**Kick-off: walking robot puppy**

Our retail customers want a battery puppy for the gift shelf, for children from three years up. It walks forward and backward, barks, lights its eyes and has ears that a child can pose. We plan 200,000 a year.

**Use**
- The child starts it, picks the direction and stops it by handling the puppy itself. There is no remote control and nothing to read. Less than 10 N must do it.
- It walks on tables and hard floors, indoors and dry: at least 50 mm/s forward and 30 mm/s backward.
- Supply is 3 V from household cells that the buyer replaces. It draws at most 1.2 W while walking and runs 1.5 hours on a set. Switched off, it draws nothing.

**Size and mass**
- With the ears hanging it must fit the standard gift box: 130 mm long, 95 mm wide, 140 mm high inside.
- At most 200 g with cells.

**Abuse**
- 20 N pressed down on the back or the brow.
- 8 N on any paw, fore and aft, and inward on a front paw.
- 70 N pull on the tail.
- A leg held fast while it walks must not damage it.

**Standards:** EN 71-1 and EN IEC 62115, including a cell compartment that opens only with a tool and keeps its screw.

**Cost:** €4.50 ex works, packed, for a shelf price near €20.

**Who makes it:** we are an ordinary toy maker with a tool room, plastics moulding, pad printing, sewing and assembly lines. Around us are suppliers of circuit boards, die castings, pressings, springs, turned parts, rubber goods, small motors and packaging.

# The design

The walking decides most of this toy, so I start with the feet. The cost aim of €4.50 rules out a motor for each leg, and also a pair of motors with two gear trains. One motor has to move four legs, and its direction of turning has to set the direction of walking.

**Four feet from one motor**

A crank on each end of one cross shaft, half a turn apart, gives two opposite motions. The top of each front leg rides on a crank pin with 2 mm throw, and a slot in its carrier slides on a fixed pin 6.7 mm below the shaft. With the crank pin fully back, the leg leans 16.6° and the paw reaches 47.5 × sin 16.6° − 2 = 11.6 mm forward. The stroke is thus about 23 mm, and the paw also rises and falls by 4 mm. A plain swinging leg would be simpler, but wouldn't lift.

Each rear leg hangs on a rocker with a fixed pivot 45.5 mm above the floor. A link from the same crank pin works it 7 mm below that pivot, so the 4 mm of crank travel becomes 4 × 45.5 / 7 = 26 mm at the floor. Because the link acts below the pivot, diagonal legs go together. The front paws carry free rollers, so the rear paws can push the dog along. Hard acetal on a 4 mm boss drags with about 0.2 × 2.15 / 9.7, or a twentieth of its load. The cranks sway the body, which takes weight off each rear paw in turn.

For torque I take the limit of 200 g, or 2 N, and a grip of 0.5. A paw can't push harder than 1 N before it slips. That is 1 × 45.5 / 7 × 2 = 13 mN·m at the crank, and lifting the front adds at most 2 N × 2 mm = 4. I need 17 mN·m at the peaks.

A 130-size motor with a slow winding, 5,600 rpm free at 3 V, is rated at 0.8 mN·m. A right-angle stage of 8:28 and one spur stage of 8:32 would make 14 to 1. Even at 65% efficiency that gives 7 mN·m, which fails. A second 8:32 stage makes 56 to 1 and, at 55%, 25 mN·m, with 46 at stall. At 4,500 rpm the crank turns at 80 rpm. I expect a much faster crank to rock the body and make the rear paws skid.

The motor lies along the body. Across it, can and shaft need 31 mm between the links, where I have 25.1 mm, so the torso would grow by 6 mm. Lying lengthwise it needs the right-angle stage. A worm would give more reduction at once, but it locks, and then a child who forces a leg loads the teeth directly. A crown gear can be driven backward, and it forgives some error along the motor's axis.

Gears are module 0.5. At stall the last mesh carries 46 / 8 = 5.8 N on a 3 mm face. With a cautious form factor of 0.2 that is 5.8 / (3 × 0.5 × 0.2) = 19 MPa, which moulded plastic bears. I alternate acetal and PA6 from gear to gear, and again at cranks, links and rockers, so that unlike plastics rub. The front carrier on its guide pin is the main exception: both are acetal. The cranks are pressed on a 2.5 mm hexagonal steel bar, which keeps them in phase without keys or pins. Apart from the motor's own, the bearings are plain moulded bores.

The link is the slender piece. A load of 8 N at a rear paw's screw, 37.8 mm below the hip, puts 8 × 37.8 / 7 = 43 N into it. At 4.4 × 2.6 mm and 42.5 mm long, acetal buckles at π² × 2,700 × 6.44 / 42.5² = 95 N. The margin is about two, slightly less because the link thins to 1.4 mm where it passes behind the carrier.

**Cells low, motor above**

At 1.2 W the cells give 0.4 A, or 0.6 Ah in 1.5 hours. Two alkaline AAA cells hold about 1 Ah, though they give less at this drain, and weigh 23 g. Two AA cells would weigh about 46 g and make the belly deeper, for life that nobody asked for. The cells lie side by side in the belly with the motor over them, which keeps weight low and behind the overhanging head.

Most of the belly's bottom is the door. It has a tab in front and one M2.5 screw behind. The screw's 1.8 mm waist sits in a 2.1 mm hole, so the screw stays in the door. Nickel-plated brass plates with barbs are pushed into slots and need no fasteners.

**A head that is also the switch**

A push button would leave the chip powered on the shelf, and nobody could see which way the dog will go. A head that tilts 12° up or down from a level "off" shows its state and gives small hands a large lever. It turns on two 3.2 mm trunnions. A fork fixed to the neck holds the knob of a three-position slide switch that tilts with the head. One pole breaks the supply and the other sets direction.

The switch could reverse the motor directly, and that would save a transistor bridge. But then a held leg would stall the motor for as long as the head is tilted. With the bridge, the sound chip ends each walk after 30 seconds.

The feel comes from an acetal leaf with a nub in one of three notches. At 1.8 × 5.4 mm and 15.5 mm long it has about 5.7 N/mm, so 0.4 mm of preload gives 2.3 N at rest. Between notches it presses with about 6.5 N, and 40° flanks at 13 mm radius make 6.5 × 0.84 × 13 = 71 N·mm before friction. Hard stops spare the switch. With 20 N on the brow, which is 32 mm ahead of the pivot once the head is down, the stop finger takes 640 / 12 = 53 N. At 3 mm lever and 2.4 × 3 mm section it sees 160 / 3.6 = 44 MPa, about two thirds of what acetal bears.

**Skins, wires and the order of building**

At 200,000 a year the shells are injection moulded ABS, with walls of 1.4 to 1.8 mm. Torso, head and legs each split on one plane, and bosses and ribs stand along the draw. White and blue are separate mouldings, which costs less than masking and painting. Ears and tail are TPE, so that they give when poked or pulled.

Four wires, two from the cells and two from the motor, pass through the hollow neck with slack at the pivot. They meet in a keyed plug there, so head and torso are built and tried separately. The gearbox is stacked in its left half, left crank first, then closed and given its right crank and the linkage before it goes into the belly. The head is closed, then fixed to the back shell from inside the neck. Four screws from below join the torso, and the legs follow. The buyer opens only the cell door.

**What the numbers promise**

- Size: met. About 126 mm high and 83 mm wide; 116 mm long with the head tilted down and a rear leg fully back.
- Mass: I budget 145 g, though adding up the pieces points to about 160 g. Either is under 200 g; to be weighed.
- Speed: to be tested. Without slip, 2 × 26 mm × 80 / 60 gives 69 mm/s. I expect about 45 mm/s backward.
- Power: I estimate 0.25 A walking, or 0.75 W, inside 1.2 W. With a leg held it can reach 0.6 A, or 1.8 W, until the timer ends the walk. Run time is to be tested.
- Off: met; the switch opens the supply.
- Handling force: 71 / 24 = 3 N at the brow before friction; to be tested against 10 N.
- 20 N on the back: pressed over the hips, with one rear leg taking it all, its pivot sees 20 × 10.5 / 4.6 = 46 MPa. Acetal bears about 65, but the sharp corner at the pivot's root adds to the stress and must be rounded or worked out before release. The shells and the front legs are to be tested.
- 20 N on the brow: the stop finger holds; the shells and the bracket's screws are to be tested.
- 8 N on a paw: the link holds fore and aft, and so does the rear pivot at (8 × 10.5 + 43 × 0.15) / 4.6 = 20 MPa; the front leg's crank and guide pins have still to be calculated; the gears, which feel the push through the crank, are to be tested. Inward on a front paw, the screw in the crank pin sees about 43 N of pull; to be tested.
- 70 N on the tail: 1.9 MPa in its neck; to be tested.
- Held leg: the motor takes about 1 W at stall, which it is rated for; to be tested.
- Bark, lit eyes, posable ears: a 27 mm speaker, an LED behind each eye and ear stubs pinched in the head's seam provide them; loudness and grip are to be tested.
- Standards: the captive screw and tool-opened door are in. The rest is to be tested, above all pulls on ears and nose.
- Cost: not costed; prices for all pieces, assembly and packing must be added up against €4.50 before release. One motor, one small board, moulded bearings and unpainted colours serve it.

I accept some weak spots. Gear contact ratios fall to about 1.1 when all bearing play is taken up. The door's rear wall is only 0.9 mm thick, since a contact reaches down beside it. Nothing is sealed against hair and dust. One misfit I don't accept: the collar's bore overlaps the neck by 0.2 mm in front, and its radius must grow by at least 0.3 mm before tools are cut.

design.py (build123d, millimetres) builds the pieces and their assembly, and ends with product, the parts list, where each made piece names the folder of its shop programs. Part 1 of 3:

FILE: design.py
"""Walking robot puppy: one motor cranks four legs; tilting the head selects forward, off or backward."""

import math
from functools import cache

from build123d import *


# ---------------------------------------------------------------- moulding
DRAFT = 0.7  # degrees, on posts, ribs and bores
LEAN = 0.02  # slope with which every skin leaves its seam
LEAD = 0.3  # lead-in of pegs, pins and bores
SQUEEZE = 0.3  # by which the soft stubs of ears and tail are larger than their holes
RIM, LIP, LIP_PLAY, REVEAL = 0.85, 1.2, 0.08, 0.2  # step joint of head and torso, and the line that it leaves outside
SCREW_D, PILOT, PILOT_L, SCREW_HOLE, WELL_D, POST_D, TUBE_D, WELL_FLOOR = 2, 1.7, 7.5, 2.3, 4.3, 4, 6.5, 1.2  # tapping screws

# ---------------------------------------------------------------- torso (x forward, y left, z up from the floor)
SEAM, TORSO_WALL, BELLY_WALL = 39, 1.6, 1.75
RUMP_X, CHEST_X, RUMP_BACK, CHEST_FRONT = -21.5, 16, 15, 19.5
FLANK, WAIST, RUMP_UP, CHEST_UP, BELLY_DOWN = 21, 2.5, 22, 20, 16
RUMP_FULL, CHEST_FULL, BELLY_FULL = 2.9, 3.7, 2.3  # 2 is an ellipse, more is squarer
SHOULDERS = ((18, 0, SEAM), ((16, 18.7), 17.2, (10, 31)), 2, 3)  # centre, radii, fullness
COLLAR_AT, COLLAR_TILT, COLLAR_R, COLLAR_TOP_R, COLLAR_H = (20.1, 0, 58.7), 11, 15.4, 12.5, 4.4
COLLAR_WALL, YOKE_WALL = 1.4, 1.7  # measured square to the collar's axis
NECK_X, NECK_R, DECK = 21, 11.7, 72
SHOULDER_ARCH, SHOULDER_ARCH_Z, HIP_ARCH = 5.7, 44.5, 3.7
HUB_NOTCH_W, HUB_NOTCH = 10.2, 1.2  # in the belly, behind each front leg
TAIL_ROOT, TAIL_BEND, TAIL_TIP, TAIL_RADII = (-32.2, 59.2), (-42.8, 70.5), (-41, 86), (3.9, 4.4, 1.8)
MOUND_R, MOUND_X, MOUND_Z, MOUND_FOOT = 4.3, -26.2, 49, (9.4, 6.9)
TAIL_NECK_D, TAIL_NECK, RECESS_X, RECESS_Z, RECESS_FOOT = 6.6, 1.2, -25.6, 48, (8.4, 3.7)
TAIL_SEAT_AT, TAIL_SEAT_R, FLANGE_T, FLANGE_W, FLANGE_ENDS = (-24.6, 49.8), 9.2, 1.6, 13, (85, 170)  # the tail's flange, between rump and motor

# ---------------------------------------------------------------- cell bay: two IEC LR03 (AAA) cells
BAY_BACK, BAY_FRONT, BAY_HALF, BAY_WALL, BAY_ROOF, ROOF_TOP = -24.6, 25.4, 11, 1.3, 36.6, 37.8
CELL_D, CELL_L, CELL_Y, CELL_Z = 10.3, 44.3, 5.45, 31.2
DOOR_SEAT, DOOR_PLAY, DOOR_SCREW_X, DOOR_TONGUE, DOOR_FRONT, DOOR_TAB_W, DOOR_TAB_L = 29.3, 0.2, -29.3, 3.8, 28.2, 8, 1.3
DOOR_HALF, DOOR_CORNER, DOOR_FLOOR = 16, 3, 1.4  # the door's edge is the lower seam on each flank
DOOR_RELIEF = 0.4  # the door's rear wall stands back from the bridge contact, which reaches down into the door
DOOR_EAR, DOOR_SCREW_D, DOOR_SCREW_L, NUT_FLATS, NUT_Z, NUT_TOWER = 1.4, 2.5, 10, 5, 35.7, 38.5  # M2.5 with an ISO 7045 head, into an ISO 4032 nut
WAIST_D, WAIST_L, DOOR_HOLE = 1.8, 6, 2.1  # the screw is wound through the door once and then stays in it, as EN IEC 62115 asks
PLATE_T, PLATE_SLOT, PLATE_IN, PLATE_OUT, PLATE_LOW, PLATE_LIP = 0.3, 0.5, 1.25, 9.65, 27.4, 0.9
TAG_W, TAG_TOP, BARB = 2.2, 41.4, 0.15
DIMPLE_D, DIMPLE_H = 3, 0.6  # the shortest LR03 plus pole (0.8) reaches it between the lips; a reversed cell doesn't
SPRING_D, SPRING_WIRE, SPRING_FREE = 3.8, 0.4, 6.8
BAY_SCREW, RUMP_SCREW = (13, 9.4), (-29.7, 13.6)

# ---------------------------------------------------------------- drive: 8:28 crown, then 8:32 twice, 56 to 1
MODULE, PRESSURE, PINION_TEETH, CROWN_TEETH, WHEEL_TEETH = 0.5, 20, 8, 28, 32
# Tooth forms: teeth, profile shift, tip radius, root radius, thinning, and what each flank gains at the root.
# Pinion and wheel have a contact ratio of 1.31, and 1.12 when the play of their bearings parts them by 0.18.
MOTOR_PINION = (PINION_TEETH, 0.35, 2.55, 1.55, 0.05, 0)
PINION = (PINION_TEETH, 0.5, 2.7, 1.55, 0, -0.05)
WHEEL = (WHEEL_TEETH, -0.5, 8.35, 7.18, 0.08, 0.14)
CROWN_IN, CROWN_OUT, CROWN_BACKLASH = 6.7, 7.9, 0.12
CROWN_TIP, CROWN_ROOT, CROWN_BACK = -1.65, -2.75, -4.1  # y of the crown's faces; its teeth stay in mesh when it backs onto its boss
WHEEL_W, OUTPUT_W, CROWN_END, MIDDLE_END, OUTPUT_FACE, HUB_END = 2.2, 3, 1.8, 4.7, 1.5, 5.5
CENTRES = MODULE * (PINION_TEETH + WHEEL_TEETH) / 2
CRANK_X, AXIS_Z, FOLD = 22, 47.5, 36
CRANK_AT = (CRANK_X, AXIS_Z)
MIDDLE_AT = (CRANK_X - CENTRES * math.cos(math.radians(FOLD)), AXIS_Z + CENTRES * math.sin(math.radians(FOLD)))
CROWN_AT = (2 * MIDDLE_AT[0] - CRANK_X, AXIS_Z)
MOTOR_X, MOTOR_L, MOTOR_D, MOTOR_FLATS, MOTOR_SHAFT = CROWN_AT[0] - 10.3, 25, 20, 15, 6  # 130 frame
MOTOR_SHAFT_D, MOTOR_BOSS_D, MOTOR_TAG_BACK, MOTOR_TAG_Y, PINION_AT, PINION_W = 2, 6.15, 23, 5.4, 1.9, 5
GEAR_PIN_D, GEAR_PIN_L, GEAR_BORE, GEAR_LEAD = 2, 12, 2.12, 0.15
HEX, HEX_GRIP, SHAFT_L, SHAFT_LEAD, RING_D, RING_W, RINGS = 2.5, 0.08, 20, 0.5, 2.1, 0.5, (1.2, 2.4)
HEX_LEAD, SHAFT_NECK_D, SHAFT_NECK_L = 0.4, 2.4, 2.8
CHAMBER_R, PINION_ROOM, CHAMBER_HALF, BOX_WALL, BOX_HALF, HUMP_HALF, END_PLAY = 8.7, 3.3, 5.7, 0.9, 7, 1.6, 0.15
CRADLE_BACK, CRADLE_WALL, SADDLE_X, LUG_T = -25.5, 1.1, -15, 1.4
BOX_SCREWS, BOX_PEG = [(30.1, 40.3), (-1.8, 40.1)], (-1.2, 54.9)
JOURNAL_D, BUSH_D, BUSH_END = 4.8, 7.4, 9.6

# ---------------------------------------------------------------- linkage (y is measured outward)
THROW, CRANK_PIN_D, PIN_D, EYE_R, RUNNING = 2, 4, 3.2, 3.2, 0.2
GUIDE_Z, HIP_AT, ROCKER_ARM, LINK_L = 40.8, (-21, 45.5), 7, 42.5
GUIDE_AT = (CRANK_X, GUIDE_Z)
GUIDE_D, GUIDE_FLATS, SLOT_ENDS = 4.2, (-1.4, 1.2), (-10.45, -3.15)  # the guide pin is cut flat above and below; the slot counts from the crank pin
LINK_W, LINK_EYE_T, LINK_RAMP = 4.4, 1.4, (6.5, 9.5)  # the link is thin only where it passes behind the carrier; it buckles at twice its 43 N
DISC_Y, LINK_Y, CARRIER_Y, ROCKER_Y = (9.75, 12.4), (12.55, 15.15), (14.15, 16.35), (15.35, 17.55)
KEEPER_PLAY, KEEPER_LEAD, ROCKER_KEEPER_X, LINK_KEEPER_Z = 0.25, 0.8, -19.5, 41.5
CRANK_PIN_END, CRANK_SCREW_L, WASHER_D, WASHER_T = 15.65, 5, 5, 0.3  # ISO 7089 M2
STUB_D, STUB_END, STUB_BOSS_D, HIP_HUB_D, ROCKER_W, ROCKER_TOP, ROCKER_L = 3.6, 17.6, 6, 6.6, 5.8, 5.2, 10.9
CARRIER_W, CARRIER_TOP, CARRIER_L, HUB, HUB_DROP = 8.6, 3.4, 13.8, (7.4, 4.4), 5
KEY, KEY_R, KEY_Y = (5.5, 4), 0.6, (21.3, 24.3)
CRANK_POSE = 27

# ---------------------------------------------------------------- legs (x forward, y up from the bulb's middle, z outward from the seam)
LEG_Y, LEG_WALL = 24.5, 1.4
BULB = ((0, 0, 0), (10, 13.2, (3, 9.3)), 2.2, 2.2)
KNEE = ((0, -19.4, 0), (8.2, 9.5, (7.6, 9)), 2, 2)
PAW_Y, PAW_L, PAW_UP, PAW_W, PAW_FULL = -35, 12.9, 17.3, 12.2, 2.8
SOLE = {"front": -34.6, "rear": -36.2}
LEG_HUB = {"front": (0.7, 4.4), "rear": (0, 7.9)}
LEG_SET = {"front": 4.2, "rear": -19.6}  # degrees forward of its carrier or rocker
AXLE, AXLE_D, ROLLER_D, ROLLER_W, SKID_R, SKID_W = (0.3, -29.9), 4, 19.4, 3.2, 9.3, 11.2
ROLLER_PLAY, ROLLER_HUB_D, ROLLER_HUB_W = 0.3, 6, 3.5
LEG_PEG, PEG_D, PEG_PLAY, PEG_END, SOCKET_WALL = (0, -16.6), 3.2, 0.15, 3.2, 1
HIP_RING_D, HIP_RING_BORE, HIP_RING_GRIP = 6.2, 4.1, 0.09

# ---------------------------------------------------------------- head (from its middle, which lies in the seam)
HEAD_X, HEAD_Z, HEAD_WALL = 24.2, 96, 1.75
SKULL = ((0, 0, 0), ((32.5, 29.5), 30.6, (30, 30.5)))
JAW = ((0, 0, -12), ((27, 34.5), 26.6, (19.7, 14)))
BROW = ((11, 6.7, 11.2), (14, 14, 14))
MUZZLE = ((28.5, 0, -8.3), (10, 14, (7.6, 8.4)))
CHIN = ((18, 0, -16.4), (11, 15, 9.3))
EYE_AT, EYE_TILT, EYE_ROLL, EYE_R_OUT, EYE_DOME, SOCKET_R = (18.5, 18.2, 4.6), 41, 14.5, 10.7, 2.4, 23
EYE_SEAT, EYE_FLANGE_R, EYE_FLANGE, EYE_WALL = 2.6, 12, 1, 1.2
NOSE_Z, NOSE_SEAT, NOSE_BOSS, NOSE_PEG_D = -6, 34.2, 3.4, 4
NOSE = ((28.5, 0, -7.5), (10.4, 11, 6.8))
NOSE_OUTLINE = [(0, -2.6), (3.6, -3.1), (5.4, -4.8), (4.1, -7.3), (1.7, -9.1), (0, -9.6)]
MOUTH = [(0, -11.4, 0.4), (2.2, -11.6, 0.4), (4.5, -12.3, 0.5), (7, -13, 0.5), (9.4, -13.2, 0.5), (12, -12.6, 0.5), (14, -11.7, 0.4), (15.8, -10.9, -0.3)]  # y, z, depth
HEAD_SCREWS = [(13.5, 20.5), (-13.5, 20.5), (21, -14), (-21, -14)]
EAR_RISE, EAR_SEAT, EAR_STUB_D, EAR_POSE = 33, 30.4, 12.2, {"right": 10, "left": 0}
EAR_MIDDLE, EAR_W, EAR_L, EAR_T, EAR_TAPER = (-3, -11.8), 25.6, 37.6, 7.2, 0.0062
EAR_LIFT, EAR_SLOPE, EAR_CURL = 34, 0.27, 0.006  # its middle face, along the stub
EAR_NECK_D, EAR_BARB_D, EAR_BARB, EAR_END = 7.5, 10.4, 28, 25.8
THROAT = (-17.6, 12.2, 12.1)  # the opening for the neck: back, front, half width
PIVOT_Z, TILT, TRUNNION_D, CHEEK_Y, CHEEK_T = -22, 12, 3.2, 12.4, 1.6
DETENT_Y, DETENT_W, DETENT_R, NUB_R, NUB_W, NOTCH_FLANK = 9.5, 2, 13, 1, 2.6, 40
LEAF_T, LEAF_Z, LEAF_BACK, NUB_PRELOAD = 1.8, (-1.6, 3.8), 1.2, 0.4  # the leaf is moulded further forward than it sits
STOP_R, ARM_H, ARM_Y = 12, 3, (-10.6, -8.2, -6)  # stop finger, then the arm that carries the leaf
BRACKET_SCREW, BRACKET_BOSS, BRACKET_PEG_Y, BRACKET_PEG_D = (-6.2, 5.6), 6, 7, 2
FORK_R, FORK_FOOT, FORK_W, BEAD_R, BEAD_PLAY = 11, (10, 3.7), 3.4, 1.2, (0.25, 0.05)  # play behind and before the knob; 12 degrees move it 2.2 each way
SWITCH_SIZE, SWITCH_Z, SWITCH_PIN_L, KNOB, KNOB_L, SWITCH_TRAVEL = (12.6, 6, 5), -7.8, 2.8, 2, 6, 2.25
HOLDER_T, HOLDER_PLAY, CRUSH = 1.4, 0.15, 0.04
BOARD_X, BOARD_T, BOARD_W, BOARD_Z, BOARD_CORNER, BOARD_HOLE, BOARD_SCREWS = 1.6, 1.6, 38, (-9, 17), 3, 2.2, [(0, 3), (0, 14)]
TONGUE_Z, TONGUE, TONGUE_PLAY = 7.2, (1.1, 3.4), 0.15  # locates board and switch holder
SWITCH_X = BOARD_X - SWITCH_SIZE[0] / 2
FORK_X = SWITCH_X + (BEAD_PLAY[1] - BEAD_PLAY[0]) / 2
CUP_KEY_X, CUP_KEY_W, CUP_KEY_Z, PRONG_T, PRONG_END = 7.5, 1.2, -14, 1.1, 8.3  # from the middle of the eye's rim
LED_INSET, CUP_BORE, SPEAKER_D, SPEAKER_T, SPEAKER_X, SPEAKER_TAG = 4, 6.6, 27, 5, -25.2, (3, 9.8, 3.4)
WIRE_D, CELL_PAD, MOTOR_PAD = 0.9, (10.5, -6.5), (7, -6.5)
RELIEF_AT, RELIEF_D = (15.8, -5.4), 2.2  # the neck's wires pass the board here before they are soldered

# ---------------------------------------------------------------- keyed plugs and sockets of 1.5 pitch (ZH type)
PITCH, SOCKET_T, SOCKET_H, SOCKET_SKIN, PLUG_IN, PLUG_OUT = 1.5, 3.5, 4.5, 0.5, 3.5, 1.1
SWITCH_SOCKET, SPEAKER_SOCKET = (9.6, 13.5), (-12.5, 13.5)  # on the back of the board
SWITCH_LEADS = [0, 2, 4, 7, 6]  # the switch's pin on each way: ground, direction, rail, rail, cells
NECK_WAYS, NECK_SOCKET_X, NECK_MOUTH, NECK_SOCKET_H, NECK_SOCKET_PLAY, NECK_FLANGE, NECK_FLANGE_T = 4, 3.7, 68, 7, 0.4, 1, 0.7

SIDES = RIGHT, LEFT = -1, 1
FLAT, ACROSS, ALONG = Plane.XY, Plane.XZ, Plane.YZ  # features drawn up, to the right, and forward
sin, cos, tan = [lambda a, f=f: f(math.radians(a)) for f in (math.sin, math.cos, math.tan)]
both = lambda x, y: [(x, y), (x, -y)]

COLLAR = Plane(COLLAR_AT, x_dir=(cos(COLLAR_TILT), 0, -sin(COLLAR_TILT)), z_dir=(sin(COLLAR_TILT), 0, cos(COLLAR_TILT)))
TAIL = Plane((TAIL_ROOT[0], 0, TAIL_ROOT[1]), x_dir=(TAIL_BEND[1] - TAIL_ROOT[1], 0, TAIL_ROOT[0] - TAIL_BEND[0]), z_dir=(TAIL_BEND[0] - TAIL_ROOT[0], 0, TAIL_BEND[1] - TAIL_ROOT[1]))
EYE = Plane((0, 0, 0), x_dir=(cos(EYE_TILT), 0, -sin(EYE_TILT)), z_dir=(sin(EYE_TILT), 0, cos(EYE_TILT)))


def eye_place(side):
    """Origin at the middle of the eye's rim, z forward, x outward."""
    return Plane((EYE_AT[0], side * EYE_AT[1], EYE_AT[2]), x_dir=(0, side * cos(EYE_ROLL), sin(EYE_ROLL)), z_dir=(1, 0, 0))


def eye_axis(side):
    return Plane(eye_place(side).location * EYE.location)


def ear_axis(side):
    """z along the ear's stub, y up."""
    return Plane((0, 0, 0), x_dir=(-side, 0, 0), z_dir=(0, side * cos(EAR_RISE), sin(EAR_RISE)))


# ================================================================ features
def post(plane, at, d, z0, z1, draft=DRAFT):
    """A round boss or bore along the plane's normal: d at z0, narrowing toward z1 (widening, if draft is negative)."""
    start = Plane(plane.from_local_coords((*at, z0)), x_dir=plane.x_dir, z_dir=plane.z_dir * math.copysign(1, z1 - z0))
    length = abs(z1 - z0)
    return Solid.make_cone(d / 2, d / 2 - length * tan(draft), length, start) if draft else Solid.make_cylinder(d / 2, length, start)


def pad(plane, outline, z0, z1, draft=DRAFT):
    """A drafted prism of a flat outline, which is to size at z0."""
    start = Plane(plane.from_local_coords((0, 0, z0)), x_dir=plane.x_dir, z_dir=plane.z_dir * math.copysign(1, z1 - z0))
    prism = Solid.extrude(plane.offset(z0).location * outline.face(), plane.z_dir * (z1 - z0))
    sides = [face for face in prism.faces() if abs(face.normal_at().dot(plane.z_dir)) < 0.5]
    return prism.draft(sides, start, draft) if draft else prism


def rib(plane, xs, ys, z0, z1, draft=DRAFT):
    """A drafted block over xs by ys."""
    (x0, x1), (y0, y1) = sorted(xs), sorted(ys)
    return pad(plane, Face(Wire.make_polygon([(x0, y0), (x1, y0), (x1, y1), (x0, y1)])), z0, z1, draft)


def hexagon(plane, flats, z0, z1):
    return pad(plane, Face(Wire.make_polygon([Vector(flats / 2 / cos(30), 0).rotate(Axis.Z, 60 * k) for k in range(6)])), z0, z1, 0)


def lead_in(plane, at, d, z, way, size=LEAD):
    """The chamfer of a bore that starts at z and runs that way."""
    return post(plane, at, d + 2 * size, z, z + way * (size + 0.1), 45)


def pointed(peg, tip, size=LEAD):
    """A peg, chamfered round the face that lies at tip."""
    return peg.chamfer(size, None, peg.faces().sort_by_distance(tip)[0].edges())


def about(middle, width):
    return middle - width / 2, middle + width / 2


def socket_width(ways):
    return PITCH * (ways + 1)


def ways_of(ways):
    return [PITCH * (k - (ways - 1) / 2) for k in range(ways)]


def hollow(rooms, fittings):
    """The room inside a shell, less the bosses and ribs that stand in it."""
    with BuildPart(mode=Mode.PRIVATE) as core:
        add(rooms)
        add(fittings.part, mode=Mode.SUBTRACT)
    return core.part


def beyond(plane, z=0):
    """All that lies past z."""
    return Solid.make_box(300, 300, 150, Plane(plane.from_local_coords((-150, -150, z)), x_dir=plane.x_dir, z_dir=plane.z_dir))


# ================================================================ skins: blends of eggs, lofted through rings from seam to crown
def egg(p, centre, radii, plan=2, side=2):
    """Distance of p outside an egg; a radius may be a pair (toward minus, toward plus)."""
    sizes = [r[q > o] if isinstance(r, tuple) else r for q, o, r in zip(p, centre, radii)]
    u, v, w = [abs(q - o) / r + 1e-9 for q, o, r in zip(p, centre, sizes)]
    flat = (u ** plan + v ** plan) ** (1 / plan)
    size = (flat ** side + w ** side) ** (1 / side)
    share = (flat / size) ** (side - 1)
    return (size - 1) / math.hypot(share * (u / flat) ** (plan - 1) / sizes[0], share * (v / flat) ** (plan - 1) / sizes[1], (w / size) ** (side - 1) / sizes[2])


def blend(a, b, width):
    """Two forms run together with a fillet."""
    return min(a, b) - (max(width - abs(a - b), 0) / width) ** 3 * width / 6


SOCKET_AT = tuple(eye_axis(LEFT).from_local_coords((0, 0, math.sqrt(SOCKET_R ** 2 - EYE_R_OUT ** 2) + 0.2)))


def head_form(p):
    p = (p[0], abs(p[1]), p[2])
    skull = blend(blend(egg(p, *SKULL), egg(p, *JAW), 6), egg(p, *BROW), 3)
    dished = -blend(-skull, math.dist(p, SOCKET_AT) - SOCKET_R, 4)
    return blend(dished, blend(egg(p, *MUZZLE), egg(p, *CHIN), 3), 10.5)


def torso_form(p):
    x = min(max(p[0], RUMP_X), CHEST_X)
    turn = 180 * (x - RUMP_X) / (CHEST_X - RUMP_X)
    mix = lambda rump, chest: rump + (chest - rump) * sin(turn / 2) ** 2
    radii = ((RUMP_BACK, CHEST_FRONT), FLANK - WAIST * sin(turn) ** 2, (BELLY_DOWN, mix(RUMP_UP, CHEST_UP)))
    full = mix(RUMP_FULL, CHEST_FULL)
    return blend(egg(p, (x, 0, SEAM), radii, full, full if p[2] > SEAM else BELLY_FULL), egg(p, *SHOULDERS), 6)


def ring(form, plane, reach, rise, spokes, inset=0, past=0):
    """Where rays from the middle of the seam, rising by that angle, meet the form; inset goes inside it."""
    o, ex, ey, ez = map(tuple, (plane.origin, plane.x_dir, plane.y_dir, plane.z_dir))
    points = []
    for k in range(spokes):
        a, b, c = reach[0] * cos(rise) * sin(360 * k / spokes), -reach[1] * cos(rise) * cos(360 * k / spokes), (reach[2] + past) * sin(rise)
        near, far = 0.1, 2.1
        for _ in range(22):
            t = (near + far) / 2
            high = c * t - past
            inside = form([o[i] + (a * ex[i] + b * ey[i]) * t + max(high, 0) * ez[i] for i in range(3)]) + LEAN * high + inset < 0
            near, far = (t, far) if inside else (near, t)
        points.append((a * t, b * t, c * t - past))
    return points


def loop(points):
    return Wire([Edge.make_spline(points, periodic=True, parameters=list(range(len(points) + 1)))])


def dome(form, plane, reach, rings, spokes, inset=0, past=0):
    """The half of a form that stands on plane; it starts past the plane, if it is the room of a shell."""
    rows = [ring(form, plane, reach, 88.5 * k / rings, spokes, inset, past) for k in range(rings + 1)]
    crown = sum(p[2] for p in rows[-1]) / spokes
    rows[-1] = [(x, y, crown) for x, y, _ in rows[-1]]
    return Solid.make_loft([loop([plane.from_local_coords(p) for p in row]) for row in rows])


def step(form, plane, reach, inset, z0, z1):
    """The outline at the seam as a low prism: a lip, or the rebate for one."""
    outline = Face(loop([plane.from_local_coords((x, y, z0)) for x, y, _ in ring(form, plane, reach, 0, 48, inset)]))
    return Solid.extrude(outline, plane.z_dir * (z1 - z0))


FACE = (head_form, Plane((0, 0, NOSE_Z - 1.5), x_dir=(0, 1, 0), z_dir=(1, 0, 0)), (30, 30, 30))
NAPE = (head_form, Plane((0, 0, 0), x_dir=(0, -1, 0), z_dir=(-1, 0, 0)), (30, 30, 30))
BACK = (torso_form, Plane((12, 0, SEAM), x_dir=(0, -1, 0), z_dir=(0, 0, 1)), (21, 32, 22))
BELLY = (torso_form, Plane((0, 0, SEAM), x_dir=(0, 1, 0), z_dir=(0, 0, -1)), (21, 34, 16))


@cache
def face_skin(inset=0, past=0):
    return dome(*FACE, *((18, 48) if inset else (28, 72)), inset, past)


@cache
def nape_skin(inset=0, past=0):
    return dome(*NAPE, 12, 40, inset, past)


@cache
def belly_skin(inset=0, past=0):
    return dome(*BELLY, 16, 56, inset, past)


@cache
def back_skin(depth=0, past=0):
    """Back, yoke and neck; depth runs from 0 (outside) to 1 (the room)."""
    cone_r, slope = COLLAR_R - COLLAR_WALL - YOKE_WALL * depth, (COLLAR_R - COLLAR_TOP_R) / COLLAR_H
    ledge = -1.4 * depth
    with BuildPart() as skin:
        add(dome(*BACK, *((18, 48) if depth else (22, 56)), TORSO_WALL * depth, past))
        add(beyond(COLLAR, ledge), mode=Mode.SUBTRACT)
        add(Solid.make_cone(cone_r - slope * ledge, cone_r - slope * 5, 5 - ledge, COLLAR.offset(ledge)))
        add(neck(depth))
    return skin.part


def neck(depth):
    return post(FLAT, (NECK_X, 0), 2 * (NECK_R - TORSO_WALL * depth), 53, DECK - TORSO_WALL * depth, 0.6)


def on_face(y, z):
    """The point of the face that lies at y, z."""
    near, far = 10, 45
    for _ in range(22):
        x = (near + far) / 2
        near, far = (x, far) if head_form((x, y, z)) + LEAN * x < 0 else (near, x)
    return Vector(x, y, z)


# ================================================================ head
def mouth():
    """The smile: a shallow V drawn along the lip, steeper above than below."""
    line = [(-y, z, depth) for y, z, depth in MOUTH[:0:-1]] + MOUTH
    points, sections = [on_face(y, z) for y, z, _ in line], []
    for k, (y, z, depth) in enumerate(line):
        way = points[min(k + 1, len(line) - 1)] - points[max(k - 1, 0)]
        out = (on_face(y + 0.1, z) - points[k]).cross(on_face(y, z + 0.1) - points[k]).normalized()
        up = out.cross(way).normalized()
        sections.append(Wire.make_polygon([points[k] + up * u + out * (v - depth) for u, v in ((0, 0), (2.2, 1.1), (1, 2.4), (-1.8, 2.4), (-3, 1))]))
    return Solid.make_loft(sections)


def nose_prism(grow, x0, draft):
    """The nose's outline, drawn forward from x0."""
    half = [Vector(y, z - NOSE_Z) for y, z in NOSE_OUTLINE]
    points = half + [Vector(-p.X, p.Y) for p in half[-2:0:-1]]
    ends = [(x0, grow), (x0 + 9, grow - 9 * tan(draft))]
    return Solid.make_loft([loop([(x, q.X, NOSE_Z + q.Y) for q in [p + p.normalized() * g for p in points[::-1]]]) for x, g in ends], ruled=True)


def throat():
    """The opening in which the neck stands as the head tilts."""
    back, front, half = THROAT
    with BuildPart() as opening:
        with BuildSketch(FLAT.offset(-45)):
            with Locations(((back + front) / 2, 0)):
                SlotOverall(front - back, 2 * half)
        extrude(amount=45 + PIVOT_Z - 1)
    return opening.part


def ear_holes(toward):
    """The two half bores in the seam; they run straight on through the lip, toward the other shell."""
    holes = [post(ear_axis(side), (0, 0), EAR_NECK_D, 25, 45, 0) for side in SIDES]
    return holes + [rib(ear_axis(side), (0, -side * toward * 3), about(0, EAR_NECK_D), 25, 45, 0) for side in SIDES]


def eye_hole(side):
    return post(eye_axis(side), (0, 0), 2 * EYE_R_OUT + 0.3, -6, 2, 0)


def cheeks(toward):
    """The two ribs whose half seats take the trunnions."""
    return [rib(ALONG, (side * CHEEK_Y, side * (CHEEK_Y + CHEEK_T)), (-40, PIVOT_Z + 4), 0, toward * 30, -DRAFT) for side in SIDES]


def trunnion_seats():
    return post(ACROSS, (0, PIVOT_Z), TRUNNION_D + RUNNING, -CHEEK_Y - 3, CHEEK_Y + 3, 0)


def tongue(play=0):
    """The outline of the pilot that board and switch holder are laid over, or of their slots."""
    with BuildSketch() as outline:
        with Locations((0, TONGUE_Z)):
            RectangleRounded(TONGUE[0] + play, TONGUE[1] + play, 0.5)
    return outline.sketch


def make_face_shell():
    front = BOARD_X + BOARD_T
    apex = DETENT_R + NUB_R / cos(NOTCH_FLANK)
    crest = apex - DETENT_R * sin(TILT / 2) * tan(NOTCH_FLANK)
    window = STOP_R * sin(TILT) + ARM_H / 2
    with BuildPart() as inside:
        add(cheeks(1))
        add([post(ALONG, at, POST_D, 0, 24, -DRAFT) for at in HEAD_SCREWS])
        add([post(ALONG, at, POST_D, front, 32, -DRAFT) for at in BOARD_SCREWS])
        add(rib(ALONG, about(0, TONGUE[0] + 0.05), [z for _, z in BOARD_SCREWS], front + 0.5, 32, -0.5))  # web between the board's posts
        add([pointed(rib(eye_place(side), (CUP_KEY_X, 14), about(0, CUP_KEY_W), CUP_KEY_Z, -7, -DRAFT), eye_place(side).from_local_coords((10, 0, CUP_KEY_Z))) for side in SIDES])  # keys of the light cups
        add([rib(ALONG, about(side * DETENT_Y, DETENT_W), (-40, PIVOT_Z + top), 10.6, 34, -DRAFT) for side, top in ((LEFT, 5.5), (RIGHT, 9))])
        with BuildSketch(ACROSS.offset(-DETENT_Y)):  # three notches for the detent
            notches = [((crest if k % 2 else apex) * cos(k * TILT / 2), PIVOT_Z + (crest if k % 2 else apex) * sin(k * TILT / 2)) for k in range(-3, 4)]
            Polygon((9, PIVOT_Z - 6.5), *notches, (notches[-1][0] - 0.3, PIVOT_Z + 7), (9, PIVOT_Z + 7), align=None)
        extrude(amount=2, both=True, mode=Mode.SUBTRACT)
        add(rib(ALONG, about(-DETENT_Y, 4), about(PIVOT_Z, 2 * window), STOP_R, 15, DRAFT), mode=Mode.SUBTRACT)  # hard stops
        add(rib(ALONG, about(-DETENT_Y, 4), about(PIVOT_Z, 2 * window), STOP_R, 9, -DRAFT), mode=Mode.SUBTRACT)
        add([nose_prism(1.3, NOSE_SEAT - 1.2, -DRAFT), post(ALONG, (0, NOSE_Z), TUBE_D, NOSE_SEAT - NOSE_BOSS, NOSE_SEAT, -DRAFT)])  # seat of the nose
        for side in SIDES:  # seats of the eyes
            seat = Face(Wire.make_circle(EYE_FLANGE_R + 0.2, eye_axis(side).offset(-EYE_SEAT)))
            add(Solid.extrude(seat, (7, 0, 0)))
    with BuildPart() as face:
        add(face_skin())
        add([mouth(), hollow([face_skin(HEAD_WALL, 1), step(*FACE, RIM, -2, LIP + 0.2)], inside)], mode=Mode.SUBTRACT)
        add(pointed(pad(ALONG, tongue(), front + 1, 0.1, 0), (0, 0, TONGUE_Z)))
        add([eye_hole(side) for side in SIDES], mode=Mode.SUBTRACT)
        add(nose_prism(0.1, NOSE_SEAT, -1), mode=Mode.SUBTRACT)
        add(post(ALONG, (0, NOSE_Z), NOSE_PEG_D + 0.15, NOSE_SEAT - 2.2, NOSE_SEAT, 0), mode=Mode.SUBTRACT)
        add(post(ALONG, (0, NOSE_Z), SCREW_HOLE, 28, NOSE_SEAT, 0), mode=Mode.SUBTRACT)
        add([throat(), trunnion_seats()], mode=Mode.SUBTRACT)
        add(ear_holes(-1), mode=Mode.SUBTRACT)
        add([post(ALONG, at, PILOT, 0, PILOT_L) for at in HEAD_SCREWS] + [post(ALONG, at, PILOT, front, front + PILOT_L) for at in BOARD_SCREWS], mode=Mode.SUBTRACT)
    return face.part


def make_rear_head():
    with BuildPart() as inside:
        add(cheeks(-1))
        add([post(ALONG, at, TUBE_D, 0, -26, -DRAFT) for at in HEAD_SCREWS])
        add(post(ALONG, (0, 0), SPEAKER_D + 2.7, SPEAKER_X + 2, -32, -DRAFT))  # speaker seat
        add(post(ALONG, (0, 0), SPEAKER_D + 0.3, SPEAKER_X + 3, SPEAKER_X, 0), mode=Mode.SUBTRACT)
        add(post(ALONG, (0, 0), SPEAKER_D - 2, SPEAKER_X, -33), mode=Mode.SUBTRACT)
    with BuildPart() as shell:
        add(nape_skin(0, -REVEAL))
        add(step(*NAPE, RIM + LIP_PLAY, -LIP, 1))
        add(hollow(nape_skin(HEAD_WALL, LIP + 1), inside), mode=Mode.SUBTRACT)
        add([post(ALONG, at, WELL_D, -WELL_FLOOR, -30, -DRAFT) for at in HEAD_SCREWS], mode=Mode.SUBTRACT)
        add([post(ALONG, at, SCREW_HOLE, 1, -3, 0) for at in HEAD_SCREWS], mode=Mode.SUBTRACT)
        add([throat(), trunnion_seats()], mode=Mode.SUBTRACT)
        add(ear_holes(1), mode=Mode.SUBTRACT)
        add(rib(ALONG, about(0, 2 * (CHEEK_Y + CHEEK_T + 0.5)), (-40, PIVOT_Z), 0, 3, 0), mode=Mode.SUBTRACT)  # no lip at the cheeks
        with BuildSketch(ALONG.offset(-27)):  # sound holes
            Circle(0.9)
            with PolarLocations(3.8, 6):
                Circle(0.9)
            with PolarLocations(7.6, 12, start_angle=15):
                Circle(0.9)
        extrude(amount=-7, mode=Mode.SUBTRACT)
    return shell.part


def make_nose():
    with BuildPart() as nose:
        add(dome(lambda p: egg(p, *NOSE), Plane(NOSE[0], x_dir=(0, 1, 0), z_dir=(1, 0, 0)), (11, 7, 10), 12, 24))
        add(nose_prism(0, NOSE_SEAT, 1), mode=Mode.INTERSECT)
        add(post(ALONG, (0, NOSE_Z), NOSE_PEG_D, NOSE_SEAT, NOSE_SEAT - 2.2, 0))
        add(post(ALONG, (0, NOSE_Z), PILOT, NOSE_SEAT - 2.2, NOSE_SEAT + 3.2), mode=Mode.SUBTRACT)
    return nose.part


def make_eye():
    """A tinted lens, glued onto its seat from inside; z is its axis."""
    bore, back = EYE_R_OUT - EYE_WALL, -EYE_SEAT - EYE_FLANGE
    with BuildPart() as eye:
        with BuildSketch(Plane.XZ):
            with BuildLine():
                TangentArc((0, EYE_DOME), (EYE_R_OUT, 0), tangent=(1, 0))
                Polyline((EYE_R_OUT, 0), (EYE_R_OUT, -EYE_SEAT), (EYE_FLANGE_R, -EYE_SEAT), (EYE_FLANGE_R, back), (bore + 0.8, back), (bore, back + 0.7), (bore - 0.1, -0.8))
                TangentArc((0, EYE_DOME - EYE_WALL), (bore - 0.1, -0.8), tangent=(1, 0))
                Line((0, EYE_DOME - EYE_WALL), (0, EYE_DOME))
            make_face()
        revolve(axis=Axis.Z)
    return eye.part


CUP_FOOT, CUP_RIM = BOARD_X + BOARD_T + 0.3 - EYE_AT[0], -EYE_SEAT - EYE_FLANGE


def cup_funnel(rim_r, foot_r):
    return Solid.make_loft([Wire.make_circle(foot_r, Plane((-LED_INSET, 0, CUP_FOOT))), Wire.make_circle(rim_r, EYE.offset(CUP_RIM))], ruled=True)


def make_light_cup():
    """Leads the light of a 5 mm LED to the eye; two prongs clock it on a rib of the face. Its foot stands just clear of the board, which backs a push on the eye"""
    spigot = EYE_R_OUT - EYE_WALL + 0.7
    with BuildPart() as cup:
        add([rib(FLAT, (0.5, PRONG_END), (side * (CUP_KEY_W / 2 + 0.15), side * (CUP_KEY_W / 2 + 0.15 + PRONG_T)), CUP_KEY_Z, -3, -DRAFT) for side in SIDES])
        add(beyond(EYE, CUP_RIM), mode=Mode.SUBTRACT)
        add(cup_funnel(EYE_FLANGE_R - 0.8, CUP_BORE / 2 + 1.4))
        add(Solid.make_cone(spigot, spigot - 0.6, 0.5, EYE.offset(CUP_RIM)))
        add(Solid.make_loft([Wire.make_circle(CUP_BORE / 2, Plane((-LED_INSET, 0, CUP_FOOT))), Wire.make_circle(spigot - 1, EYE.offset(CUP_RIM + 0.5))], ruled=True), mode=Mode.SUBTRACT)
    return cup.part


def ear_height(y):
    """The ear's middle face: it leans out from the stub, and curls back toward the cheek."""
    w = y - EAR_MIDDLE[1]
    return EAR_LIFT + EAR_SLOPE * w - EAR_CURL * w * w


def ear_flap(width, length, up, down, middle, sink=0):
    form = lambda p: egg(p, (0, 0, 0), (width / 2, length / 2, (down, up)), 2.7 if p[1] > 0 else 4.4, 2.4)
    rows = []
    for k in range(-9, 10):
        row = []
        for x, y, z in ring(form, FLAT if k >= 0 else Plane((0, 0, 0), x_dir=(1, 0, 0), z_dir=(0, 0, -1)), (width / 2, length / 2, up if k >= 0 else down), 88 * abs(k) / 9, 40):
            row.append((x, y, z) if k >= 0 else (x, -y, -z))
        row = row if k >= 0 else [row[(20 - i) % 40] for i in range(40)]
        cap = abs(k) == 9
        top = sum(p[2] for p in row) / 40
        rows.append(loop([(EAR_MIDDLE[0] + x * (1 - EAR_TAPER * (y + middle - EAR_MIDDLE[1])), middle + y, ear_height(middle + (0 if cap else y)) + (top if cap else z) - sink
                           + cap * y * (ear_height(middle + 0.5) - ear_height(middle - 0.5))) for x, y, z in row]))
    return Solid.make_loft(rows)


@cache
def make_right_ear():
    """z runs along its stub from the middle of the head, y up."""
    top = ear_height(0)
    with BuildPart() as ear:
        add(ear_flap(EAR_W, EAR_L, EAR_T / 2 + 0.3, EAR_T / 2 - 0.3, EAR_MIDDLE[1]))
        add(ear_flap(EAR_W - 7, 20, 2.6, 2.6, EAR_MIDDLE[1] - 5.5, sink=2.6), mode=Mode.SUBTRACT)  # dished toward the cheek
        with BuildSketch(Plane.XZ):
            with BuildLine():
                stub, neck_r, barb = EAR_STUB_D / 2, (EAR_NECK_D + SQUEEZE) / 2, EAR_BARB_D / 2
                Polyline((0, top), (stub, top), (stub - 0.15, EAR_SEAT), (neck_r, EAR_SEAT), (neck_r, EAR_BARB), (barb, EAR_BARB), (barb, EAR_END + 0.8), (barb - 0.8, EAR_END), (0, EAR_END), close=True)
            make_face()
        revolve(axis=Axis.Z)
        add(post(FLAT, (0, 0), 4.4, EAR_END, top, 1), mode=Mode.SUBTRACT)  # cored out
    return ear.part


def make_left_ear():
    return mirror(make_right_ear(), Plane.YZ)


BRACKET_FOOT = DECK - HEAD_Z - PIVOT_Z
LEAF_FRONT = DETENT_R + NUB_PRELOAD - LEAF_BACK


def make_pivot_bracket():
    """Trunnions, detent leaf, stop finger, switch fork and the seat of the neck's socket; origin on the tilt axis"""
    spread = KNOB / 2 + BEAD_R + sum(BEAD_PLAY) / 2
    outer, middle, inner = ARM_Y
    with BuildPart() as bracket:
        with BuildSketch(FLAT.offset(BRACKET_FOOT)):
            with Locations((-4.2, 0)):
                RectangleRounded(11.6, 17.6, 2.5)
        extrude(amount=-BRACKET_FOOT)
        add(rib(FLAT, about(0, 3.6), about(0, 2 * CHEEK_Y - 0.5), BRACKET_FOOT, -BRACKET_FOOT, 0))
        add([pointed(post(ACROSS, (0, 0), TRUNNION_D, 0, side * (CHEEK_Y + CHEEK_T + 0.5), 0), (0, -side * 20, 0)) for side in SIDES])
        with BuildSketch(ACROSS.offset(-middle)):  # stop finger; its heel lies on the neck
            with Locations((STOP_R / 2, 0)):
                SlotCenterToCenter(STOP_R, ARM_H)
            Polygon((0, BRACKET_FOOT), (STOP_R / 2, BRACKET_FOOT), (STOP_R - 3, -ARM_H / 2), (STOP_R - 3, ARM_H / 2), (STOP_R / 2, LEAF_Z[1]), (0, LEAF_Z[1]), align=None)
        extrude(amount=middle - outer)
        with BuildSketch(ACROSS.offset(-inner)):  # arm
            Polygon((0, BRACKET_FOOT), (STOP_R / 2, BRACKET_FOOT), (STOP_R - 3, LEAF_Z[0]), (LEAF_FRONT, LEAF_Z[0]), (LEAF_FRONT, LEAF_Z[1]), (0, LEAF_Z[1]), align=None)
        extrude(amount=inner - middle)
        add(rib(FLAT, (LEAF_FRONT - LEAF_T, LEAF_FRONT), (inner, DETENT_Y + NUB_W / 2), *LEAF_Z, 0))  # leaf: 2 N in a notch, 6.5 N between two
        fillet(bracket.edges().filter_by(Axis.Z).sort_by_distance((LEAF_FRONT - LEAF_T, inner, 0))[0], 0.8)
        with BuildSketch(ACROSS.offset(-DETENT_Y)):  # nub
            with Locations((LEAF_FRONT + LEAF_BACK / 2 - 0.25, 0)):
                SlotCenterToCenter(LEAF_BACK + 0.5, 2 * NUB_R)
        extrude(amount=NUB_W / 2, both=True)
        with BuildSketch(FLAT):  # fork
            with Locations((FORK_X, 0)):
                Rectangle(*FORK_FOOT)
        with BuildSketch(FLAT.offset(FORK_R)):
            with Locations((FORK_X, 0)):
                Rectangle(2 * (spread + BEAD_R), FORK_W)
        loft()
        add(fork_window(), mode=Mode.SUBTRACT)
        add([post(ACROSS, (FORK_X + way * spread, FORK_R), 2 * BEAD_R, -FORK_W / 2, FORK_W / 2, 0) for way in (1, -1)])
        add([post(FLAT, at, POST_D + 0.2, BRACKET_BOSS, 0, -DRAFT) for at in both(*BRACKET_SCREW)])
        add([post(FLAT, at, PILOT, BRACKET_FOOT, BRACKET_BOSS - 1) for at in both(*BRACKET_SCREW)], mode=Mode.SUBTRACT)
        add([pointed(post(FLAT, at, BRACKET_PEG_D, BRACKET_FOOT, BRACKET_FOOT - TORSO_WALL, 0), (*at, -9)) for at in both(0, BRACKET_PEG_Y)])
        add([rib(FLAT, (0, NECK_SOCKET_X + SOCKET_T / 2), (side * (socket_width(NECK_WAYS) - CRUSH) / 2, -side * inner), BRACKET_FOOT + NECK_FLANGE_T + 0.05, 0, 0) for side in SIDES])  # the socket is pushed in between these
    return bracket.part


def fork_window():
    """The core passes up through here to form the underside of the fork's beads."""
    return rib(FLAT, about(FORK_X, 3.4), about(0, FORK_FOOT[1] + 0.1), FORK_R, -4, -DRAFT)


def make_switch_holder():
    """A channel on the board's screws, with a pocket for the switch; a crush pip clamps the case against the board"""
    length, width, height = SWITCH_SIZE
    back, tang = BOARD_X - length - HOLDER_PLAY, BOARD_X - HOLDER_T
    floor, roof = about(SWITCH_Z + height / 2, height + 2 * HOLDER_T)
    with BuildPart() as holder:
        add(rib(ALONG, about(0, width + 2 * HOLDER_T + 0.3), (floor, BOARD_Z[1]), BOARD_X, back - HOLDER_T))
        with BuildSketch(ACROSS):  # the flanks slope from the pocket to the upper screw
            Polygon((back - 2, roof), (back, roof), (tang, BOARD_SCREWS[1][1] - 2), (tang, BOARD_Z[1] + 1), (back - 2, BOARD_Z[1] + 1), align=None)
        extrude(amount=width, both=True, mode=Mode.SUBTRACT)
        add(rib(ALONG, about(0, width), (roof, BOARD_Z[1] + 1), tang, back - 2, -DRAFT), mode=Mode.SUBTRACT)
        add(holder_pocket(), mode=Mode.SUBTRACT)
        add(post(ALONG, (0, SWITCH_Z + height / 2), 1.4, back, BOARD_X - length + CRUSH, 45))
        add([post(ALONG, at, SCREW_HOLE, BOARD_X, tang, 0) for at in BOARD_SCREWS], mode=Mode.SUBTRACT)
        add(pad(ALONG, tongue(TONGUE_PLAY), BOARD_X, tang, 0), mode=Mode.SUBTRACT)
    return holder.part


def holder_pocket():
    length, width, height = SWITCH_SIZE
    back = BOARD_X - length - HOLDER_PLAY
    return [rib(ALONG, about(0, width + HOLDER_PLAY), about(SWITCH_Z + height / 2, height + HOLDER_PLAY), back, BOARD_X + 1, -DRAFT),
            rib(ALONG, about(0, 4), (SWITCH_Z - 3, SWITCH_Z + height + 3.3), back, BOARD_X + 1, -DRAFT)]


LED_AT = (EYE_AT[1] - LED_INSET * cos(EYE_ROLL), EYE_AT[2] - LED_INSET * sin(EYE_ROLL))


def make_board():
    """x is the head's y, y its z"""
    with BuildPart() as board:
        with BuildSketch() as outline:
            with Locations((0, sum(BOARD_Z) / 2)):
                Rectangle(BOARD_W, BOARD_Z[1] - BOARD_Z[0])
            chamfer(outline.vertices(), BOARD_CORNER)
            with Locations(*BOARD_SCREWS):
                Circle(BOARD_HOLE / 2, mode=Mode.SUBTRACT)
            add(tongue(TONGUE_PLAY), mode=Mode.SUBTRACT)
            with Locations(*[(side * RELIEF_AT[0], RELIEF_AT[1]) for side in SIDES]):
                Circle(RELIEF_D / 2, mode=Mode.SUBTRACT)
        extrude(amount=BOARD_T)
    return board.part


# ================================================================ torso
def arches():
    """Shoulder openings, in which the carriers' hubs go round, and the notches for the rear hubs."""
    cutters = []
    for x, z, r in ((CRANK_X, SHOULDER_ARCH_Z, SHOULDER_ARCH), (*HIP_AT, HIP_ARCH)):
        with BuildPart() as arch:
            with BuildSketch(ACROSS.offset(CARRIER_Y[0] + 1)):
                with BuildLine():
                    Polyline((x - r, z), (x - r - 0.2, SEAM - 1), (x + r + 0.2, SEAM - 1), (x + r, z))
                    ThreePointArc((x + r, z), (x, z + r), (x - r, z))
                make_face()
            extrude(amount=45)
            mirror(about=ACROSS)
        cutters += arch.solids()
    return cutters


def tail_mound():
    return Solid.make_loft([Wire.make_ellipse(*MOUND_FOOT, Plane((MOUND_X, 0, MOUND_Z))), Wire.make_circle(MOUND_R, TAIL)], ruled=True)


def tail_hole():
    return post(TAIL, (0, 0), TAIL_NECK_D, 0, -TAIL_NECK, 0)


def tail_recess():
    """Room for the tail's neck, open downward."""
    return Solid.make_loft([Wire.make_ellipse(*RECESS_FOOT, Plane((RECESS_X, 0, RECESS_Z))), Wire.make_circle(TAIL_NECK_D / 2, TAIL.offset(-TAIL_NECK))], ruled=True)


def keeper(x, y0, y1, z0, z1):
    """A rib whose edge at y0 keeps a moving piece in its lane; it has a lead-in at z0."""
    blade = rib(FLAT, about(x, 1), (y0, y1), z0, z1, -DRAFT)
    return blade.chamfer(KEEPER_LEAD, None, [min(blade.edges(), key=lambda edge: (edge.center() - Vector(x, y0, z0)).length)])


def deck_holes():
    """For the bracket's screws and pegs, and for the neck's socket."""
    top, under = DECK, DECK - TORSO_WALL - 0.5
    return [*[post(FLAT, at, SCREW_HOLE, top, under, 0) for at in BRACKET_SCREWS], *[post(FLAT, at, BRACKET_PEG_D + 0.15, top, under, 0) for at in both(HEAD_X, BRACKET_PEG_Y)],
            rib(FLAT, about(HEAD_X + NECK_SOCKET_X, SOCKET_T + NECK_SOCKET_PLAY), about(0, socket_width(NECK_WAYS) + NECK_SOCKET_PLAY), top, under, 0)]


BRACKET_SCREWS = both(HEAD_X + BRACKET_SCREW[0], BRACKET_SCREW[1])
CRADLE_TOP = AXIS_Z + MOTOR_FLATS / 2 + 0.15 + CRADLE_WALL


def make_back_shell():
    with BuildPart() as inside:
        add([post(FLAT, at, POST_D, SEAM + LUG_T, 64, -DRAFT) for at in both(*BAY_SCREW)])
        add([post(FLAT, at, POST_D, SEAM, 58, -DRAFT) for at in both(*RUMP_SCREW)])
        add(rib(FLAT, about(SADDLE_X, 1), about(0, 11), CRADLE_TOP + 0.05, 62, -DRAFT))  # holds the motor's cradle down
        add([keeper(HIP_AT[0] - 0.6, side * (CARRIER_Y[1] + KEEPER_PLAY), side * 22, HIP_AT[1], 58) for side in SIDES])  # these keep the rockers' tops on their stubs
    with BuildPart() as shell:
        add(back_skin())
        add(tail_mound())
        add(hollow([back_skin(1, 1), step(*BACK, RIM, -2, LIP + 0.2)], inside), mode=Mode.SUBTRACT)
        add(arches(), mode=Mode.SUBTRACT)
        add([tail_recess(), tail_hole()], mode=Mode.SUBTRACT)
        add(post(ACROSS, TAIL_SEAT_AT, 2 * TAIL_SEAT_R, *about(0, FLANGE_W + 0.4), 0), mode=Mode.SUBTRACT)  # seat of the tail's flange
        add(post(ACROSS, MIDDLE_AT, 2 * (CHAMBER_R + BOX_WALL + 0.25), -HUMP_HALF - 1.3, HUMP_HALF + 1.3, 0), mode=Mode.SUBTRACT)  # room for the middle gear
        add(deck_holes(), mode=Mode.SUBTRACT)
        add([post(FLAT, at, PILOT, SEAM + LUG_T, SEAM + PILOT_L) for at in both(*BAY_SCREW)] + [post(FLAT, at, PILOT, SEAM, SEAM + PILOT_L) for at in both(*RUMP_SCREW)], mode=Mode.SUBTRACT)
    return shell.part


def door_outline(grow):
    with BuildSketch() as outline:
        with Locations(((BAY_BACK - BAY_WALL + DOOR_FRONT) / 2, 0)):
            RectangleRounded(DOOR_FRONT - BAY_BACK + BAY_WALL + 2 * grow, 2 * (DOOR_HALF + grow), DOOR_CORNER + grow)
        with Locations((DOOR_SCREW_X + 4, 0)):
            SlotCenterToCenter(8, 2 * (DOOR_TONGUE + grow))
    return outline.sketch


def bay(grow=0):
    return rib(FLAT, (BAY_BACK - grow, BAY_FRONT + grow), about(0, 2 * (BAY_HALF + grow)), BAY_ROOF + grow * (ROOF_TOP - BAY_ROOF) / BAY_WALL, 22, -DRAFT)


def door_pocket(grow=0):
    return pad(FLAT, door_outline(DOOR_PLAY + grow), DOOR_SEAT + grow, 21, -DRAFT)


def door_reveals():
    """The door bears on the walls of the bay; outside them it leaves a line on each flank."""
    return [pad(FLAT, door_outline(DOOR_PLAY), DOOR_SEAT + REVEAL, DOOR_SEAT, 0) & rib(FLAT, about(0, 80), (side * (BAY_HALF + BAY_WALL), side * 25), 21, SEAM, 0) for side in SIDES]


def torso_wells():
    return [post(FLAT, at, WELL_D, SEAM - WELL_FLOOR, low, -DRAFT) for at, low in [(at, DOOR_SEAT - 0.5) for at in both(*BAY_SCREW)] + [(at, 22) for at in both(*RUMP_SCREW)]]


def tab_window():
    return rib(FLAT, (DOOR_FRONT + 0.15, DOOR_FRONT + DOOR_TAB_L + 0.8), about(0, DOOR_TAB_W + 0.6), DOOR_SEAT - 1.35, 33, -DRAFT)

def hub_notches():
    """Room for the carriers' hubs at the bottom of their stroke."""
    return [rib(FLAT, about(CRANK_X, HUB_NOTCH_W), (side * 15, side * 25), SEAM - HUB_NOTCH, SEAM + 3, 0) for side in SIDES]


def make_belly_shell():
    """Carries the cell bay, the gearbox and the screw tubes."""
    with BuildPart() as inside:
        add([bay(BAY_WALL), door_pocket(DOOR_FLOOR)])
        add([post(FLAT, at, TUBE_D, SEAM, 24, -DRAFT) for at in both(*BAY_SCREW) + both(*RUMP_SCREW)])
        add(post(FLAT, (DOOR_SCREW_X, 0), 7.8, NUT_TOWER, DOOR_SEAT, -DRAFT))
        for x, lane, top in ((CRANK_X - 3, CARRIER_Y, SEAM - HUB_NOTCH), (CRANK_X + 3, CARRIER_Y, SEAM - HUB_NOTCH), (ROCKER_KEEPER_X, ROCKER_Y, SEAM)):  # the tails of carriers and rockers bear on these
            add([keeper(x, side * (lane[1] + KEEPER_PLAY), side * 22, top, 26) for side in SIDES])
    with BuildPart() as saddle:  # carries the motor's cradle
        add(cradle(CRADLE_WALL + 0.05, SADDLE_X - 2, SADDLE_X + 2))
        mirror(about=ACROSS)
        seat = saddle.part
        add(rib(FLAT, about(SADDLE_X, 1.2), about(0, 2 * BAY_HALF + 1.6), AXIS_Z - 4.5, ROOF_TOP - 0.5, -DRAFT), mode=Mode.REPLACE)
        add(seat, mode=Mode.SUBTRACT)
    with BuildPart() as room:  # the bay, less the lips of the contact slots
        add(bay())
        lip = PLATE_SLOT + PLATE_LIP
        add([rib(FLAT, xs, about(0, 30), BAY_ROOF, DOOR_SEAT) for xs in ((BAY_BACK - 1, BAY_BACK + lip), (BAY_FRONT - lip, BAY_FRONT + 1))], mode=Mode.SUBTRACT)
        for wall, way, spans in ((BAY_BACK, 1, [(-PLATE_OUT, PLATE_OUT)]), (BAY_FRONT, -1, [(PLATE_IN, PLATE_OUT), (-PLATE_OUT, -PLATE_IN)])):
            for y0, y1 in spans:
                add(rib(FLAT, (wall, wall + way * PLATE_SLOT), (y0, y1), BAY_ROOF, DOOR_SEAT - 1, -DRAFT))
                add(rib(FLAT, (wall + way * 0.2, wall + way * 3), (y0 + PLATE_LIP, y1 - PLATE_LIP), BAY_ROOF, DOOR_SEAT - 1, -DRAFT))
        add([rib(FLAT, (BAY_FRONT - 1, BAY_FRONT), (side * (PLATE_OUT - TAG_W - 0.3), side * PLATE_OUT), BAY_ROOF - 0.01, ROOF_TOP + 1, 0) for side in SIDES])
    with BuildPart() as shell:
        add(belly_skin(0, -REVEAL))
        add(step(*BELLY, RIM + LIP_PLAY, -LIP, 1))
        add(hollow(belly_skin(BELLY_WALL, LIP + 1), inside), mode=Mode.SUBTRACT)
        add(saddle.part)
        add([keeper(ROCKER_KEEPER_X, side * (LINK_Y[0] - KEEPER_PLAY - 0.05), side * (BAY_HALF - 1), LINK_KEEPER_Z, ROOF_TOP - 0.5) for side in SIDES])  # these keep the links on the rockers' pins
        add([door_pocket(), *door_reveals()], mode=Mode.SUBTRACT)
        add(room.part, mode=Mode.SUBTRACT)
        add(torso_wells(), mode=Mode.SUBTRACT)
        add(tab_window(), mode=Mode.SUBTRACT)
        add([rib(FLAT, about(CRANK_X, 2 * SHOULDER_ARCH), (side * 15, side * 25), SEAM, SEAM + 3, 0) for side in SIDES], mode=Mode.SUBTRACT)  # no lip at the shoulders
        add(hub_notches(), mode=Mode.SUBTRACT)
        add([post(FLAT, at, SCREW_HOLE, SEAM - 2, SEAM + 0.1, 0) for at in both(*BAY_SCREW) + both(*RUMP_SCREW)], mode=Mode.SUBTRACT)
        add(post(FLAT, (DOOR_SCREW_X, 0), 3.2, NUT_Z, DOOR_SEAT - 1, -DRAFT), mode=Mode.SUBTRACT)
        with BuildSketch(FLAT.offset(NUT_Z)):  # pocket for an ISO 4032 M2.5 nut, which the motor's cradle shuts in
            with Locations((DOOR_SCREW_X, 0)):
                RegularPolygon(NUT_FLATS / 2 + 0.08, 6, major_radius=False, rotation=30)
        extrude(amount=3, mode=Mode.SUBTRACT)
    return shell.part


TRAY_BACK, TRAY_FRONT = BAY_BACK - DOOR_RELIEF, DOOR_FRONT - BAY_WALL


def door_tray():
    with BuildSketch() as outline:
        with Locations(((TRAY_BACK + TRAY_FRONT) / 2, 0)):
            RectangleRounded(TRAY_FRONT - TRAY_BACK, 2 * (DOOR_HALF - BAY_WALL), DOOR_CORNER - BAY_WALL)
    return pad(FLAT, outline.sketch, DOOR_SEAT + 0.5, 21)


def make_door():
    """The bottom of the belly; it shuts the cell bay, with a tab in front and a captive screw behind."""
    with BuildPart() as tray:
        add(belly_skin(BAY_WALL, 1))
        add(door_tray(), mode=Mode.INTERSECT)
        add([rib(FLAT, about(x, 1), about(0, 2 * DOOR_HALF), CELL_Z - CELL_D / 2 - 0.15, 22, -DRAFT) for x in (-12, 12)], mode=Mode.SUBTRACT)  # under the cells
    with BuildPart() as door:
        add(belly_skin(0, -REVEAL))
        add(pad(FLAT, door_outline(0), DOOR_SEAT, 21), mode=Mode.INTERSECT)
        add(tray.part, mode=Mode.SUBTRACT)
        add(rib(FLAT, (TRAY_BACK - LEAD, BAY_BACK + 1), about(0, 2 * BAY_HALF), DOOR_SEAT, DOOR_SEAT - LEAD - 0.1, 45), mode=Mode.SUBTRACT)  # lead-in for the bridge contact's edge
        add(rib(FLAT, (DOOR_FRONT - 0.8, DOOR_FRONT + DOOR_TAB_L), about(0, DOOR_TAB_W), DOOR_SEAT, DOOR_SEAT - 1.2, 3))
        add(post(FLAT, (DOOR_SCREW_X, 0), 5.4, DOOR_SEAT - DOOR_EAR, 22, -DRAFT), mode=Mode.SUBTRACT)
        add(post(FLAT, (DOOR_SCREW_X, 0), DOOR_HOLE, DOOR_SEAT, 25, 0), mode=Mode.SUBTRACT)
    return door.part


def make_collar():
    """Lies on the yoke; z is its own axis."""
    slope = (COLLAR_R - COLLAR_TOP_R) / COLLAR_H
    seat, bore = COLLAR_R - COLLAR_WALL + 0.06, NECK_R + 0.25
    with BuildPart() as collar:
        with BuildSketch(Plane.XZ) as section:
            Polygon((seat, 0), (COLLAR_R - 0.2, 0), (COLLAR_R - 0.22, 0.8), (COLLAR_TOP_R, COLLAR_H), (bore, COLLAR_H), (bore, (seat - bore) / slope), align=None)
            fillet(section.vertices().sort_by(Axis.X)[-2], 1)
        revolve(axis=Axis.Z)
    return collar.part


def make_tail():
    """Origin at its root; it curves in the plane y = 0. It is drawn through the rump from inside, up to its flange."""
    curve = lambda a, b, c, t: (1 - t) ** 2 * a + 2 * t * (1 - t) * b + t * t * c
    root, bend, tip = [Vector(x - TAIL_ROOT[0], 0, z - TAIL_ROOT[1]) for x, z in (TAIL_ROOT, TAIL_BEND, TAIL_TIP)]
    planes = [Plane(curve(root, bend, tip, k / 8), x_dir=(0, 1, 0), z_dir=(bend - root) * (8 - k) + (tip - bend) * k) for k in range(9)]
    with BuildPart() as tail:
        add(Solid.make_loft([Wire.make_circle(curve(*TAIL_RADII, k / 8), plane) for k, plane in enumerate(planes)]))
        with BuildSketch(Plane(tip, x_dir=(0, 1, 0), z_dir=-planes[-1].y_dir)):  # rounded tip
            with BuildLine():
                TangentArc((TAIL_RADII[2], 0), (0.7, 1.5), tangent=(-0.22, 1))
                TangentArc((0, 1.75), (0.7, 1.5), tangent=(1, 0))
                Polyline((0, 1.75), (0, 0), (TAIL_RADII[2], 0))
            make_face()
        revolve(axis=Axis(tip, planes[-1].z_dir))
        seat = (TAIL_SEAT_AT[0] - TAIL_ROOT[0], TAIL_SEAT_AT[1] - TAIL_ROOT[1])
        add(post(planes[0], (0, 0), TAIL_NECK_D + SQUEEZE, 0, -7, 0))  # neck
        with BuildSketch(ACROSS):  # flange
            with BuildLine():
                arc = CenterArc(seat, TAIL_SEAT_R, FLANGE_ENDS[0], FLANGE_ENDS[1] - FLANGE_ENDS[0])
                Polyline(arc @ 1, seat, arc @ 0)
            make_face()
        extrude(amount=FLANGE_W / 2, both=True)
        add(post(ACROSS, seat, 2 * (TAIL_SEAT_R - FLANGE_T), -FLANGE_W, FLANGE_W, 0), mode=Mode.SUBTRACT)
    return tail.part
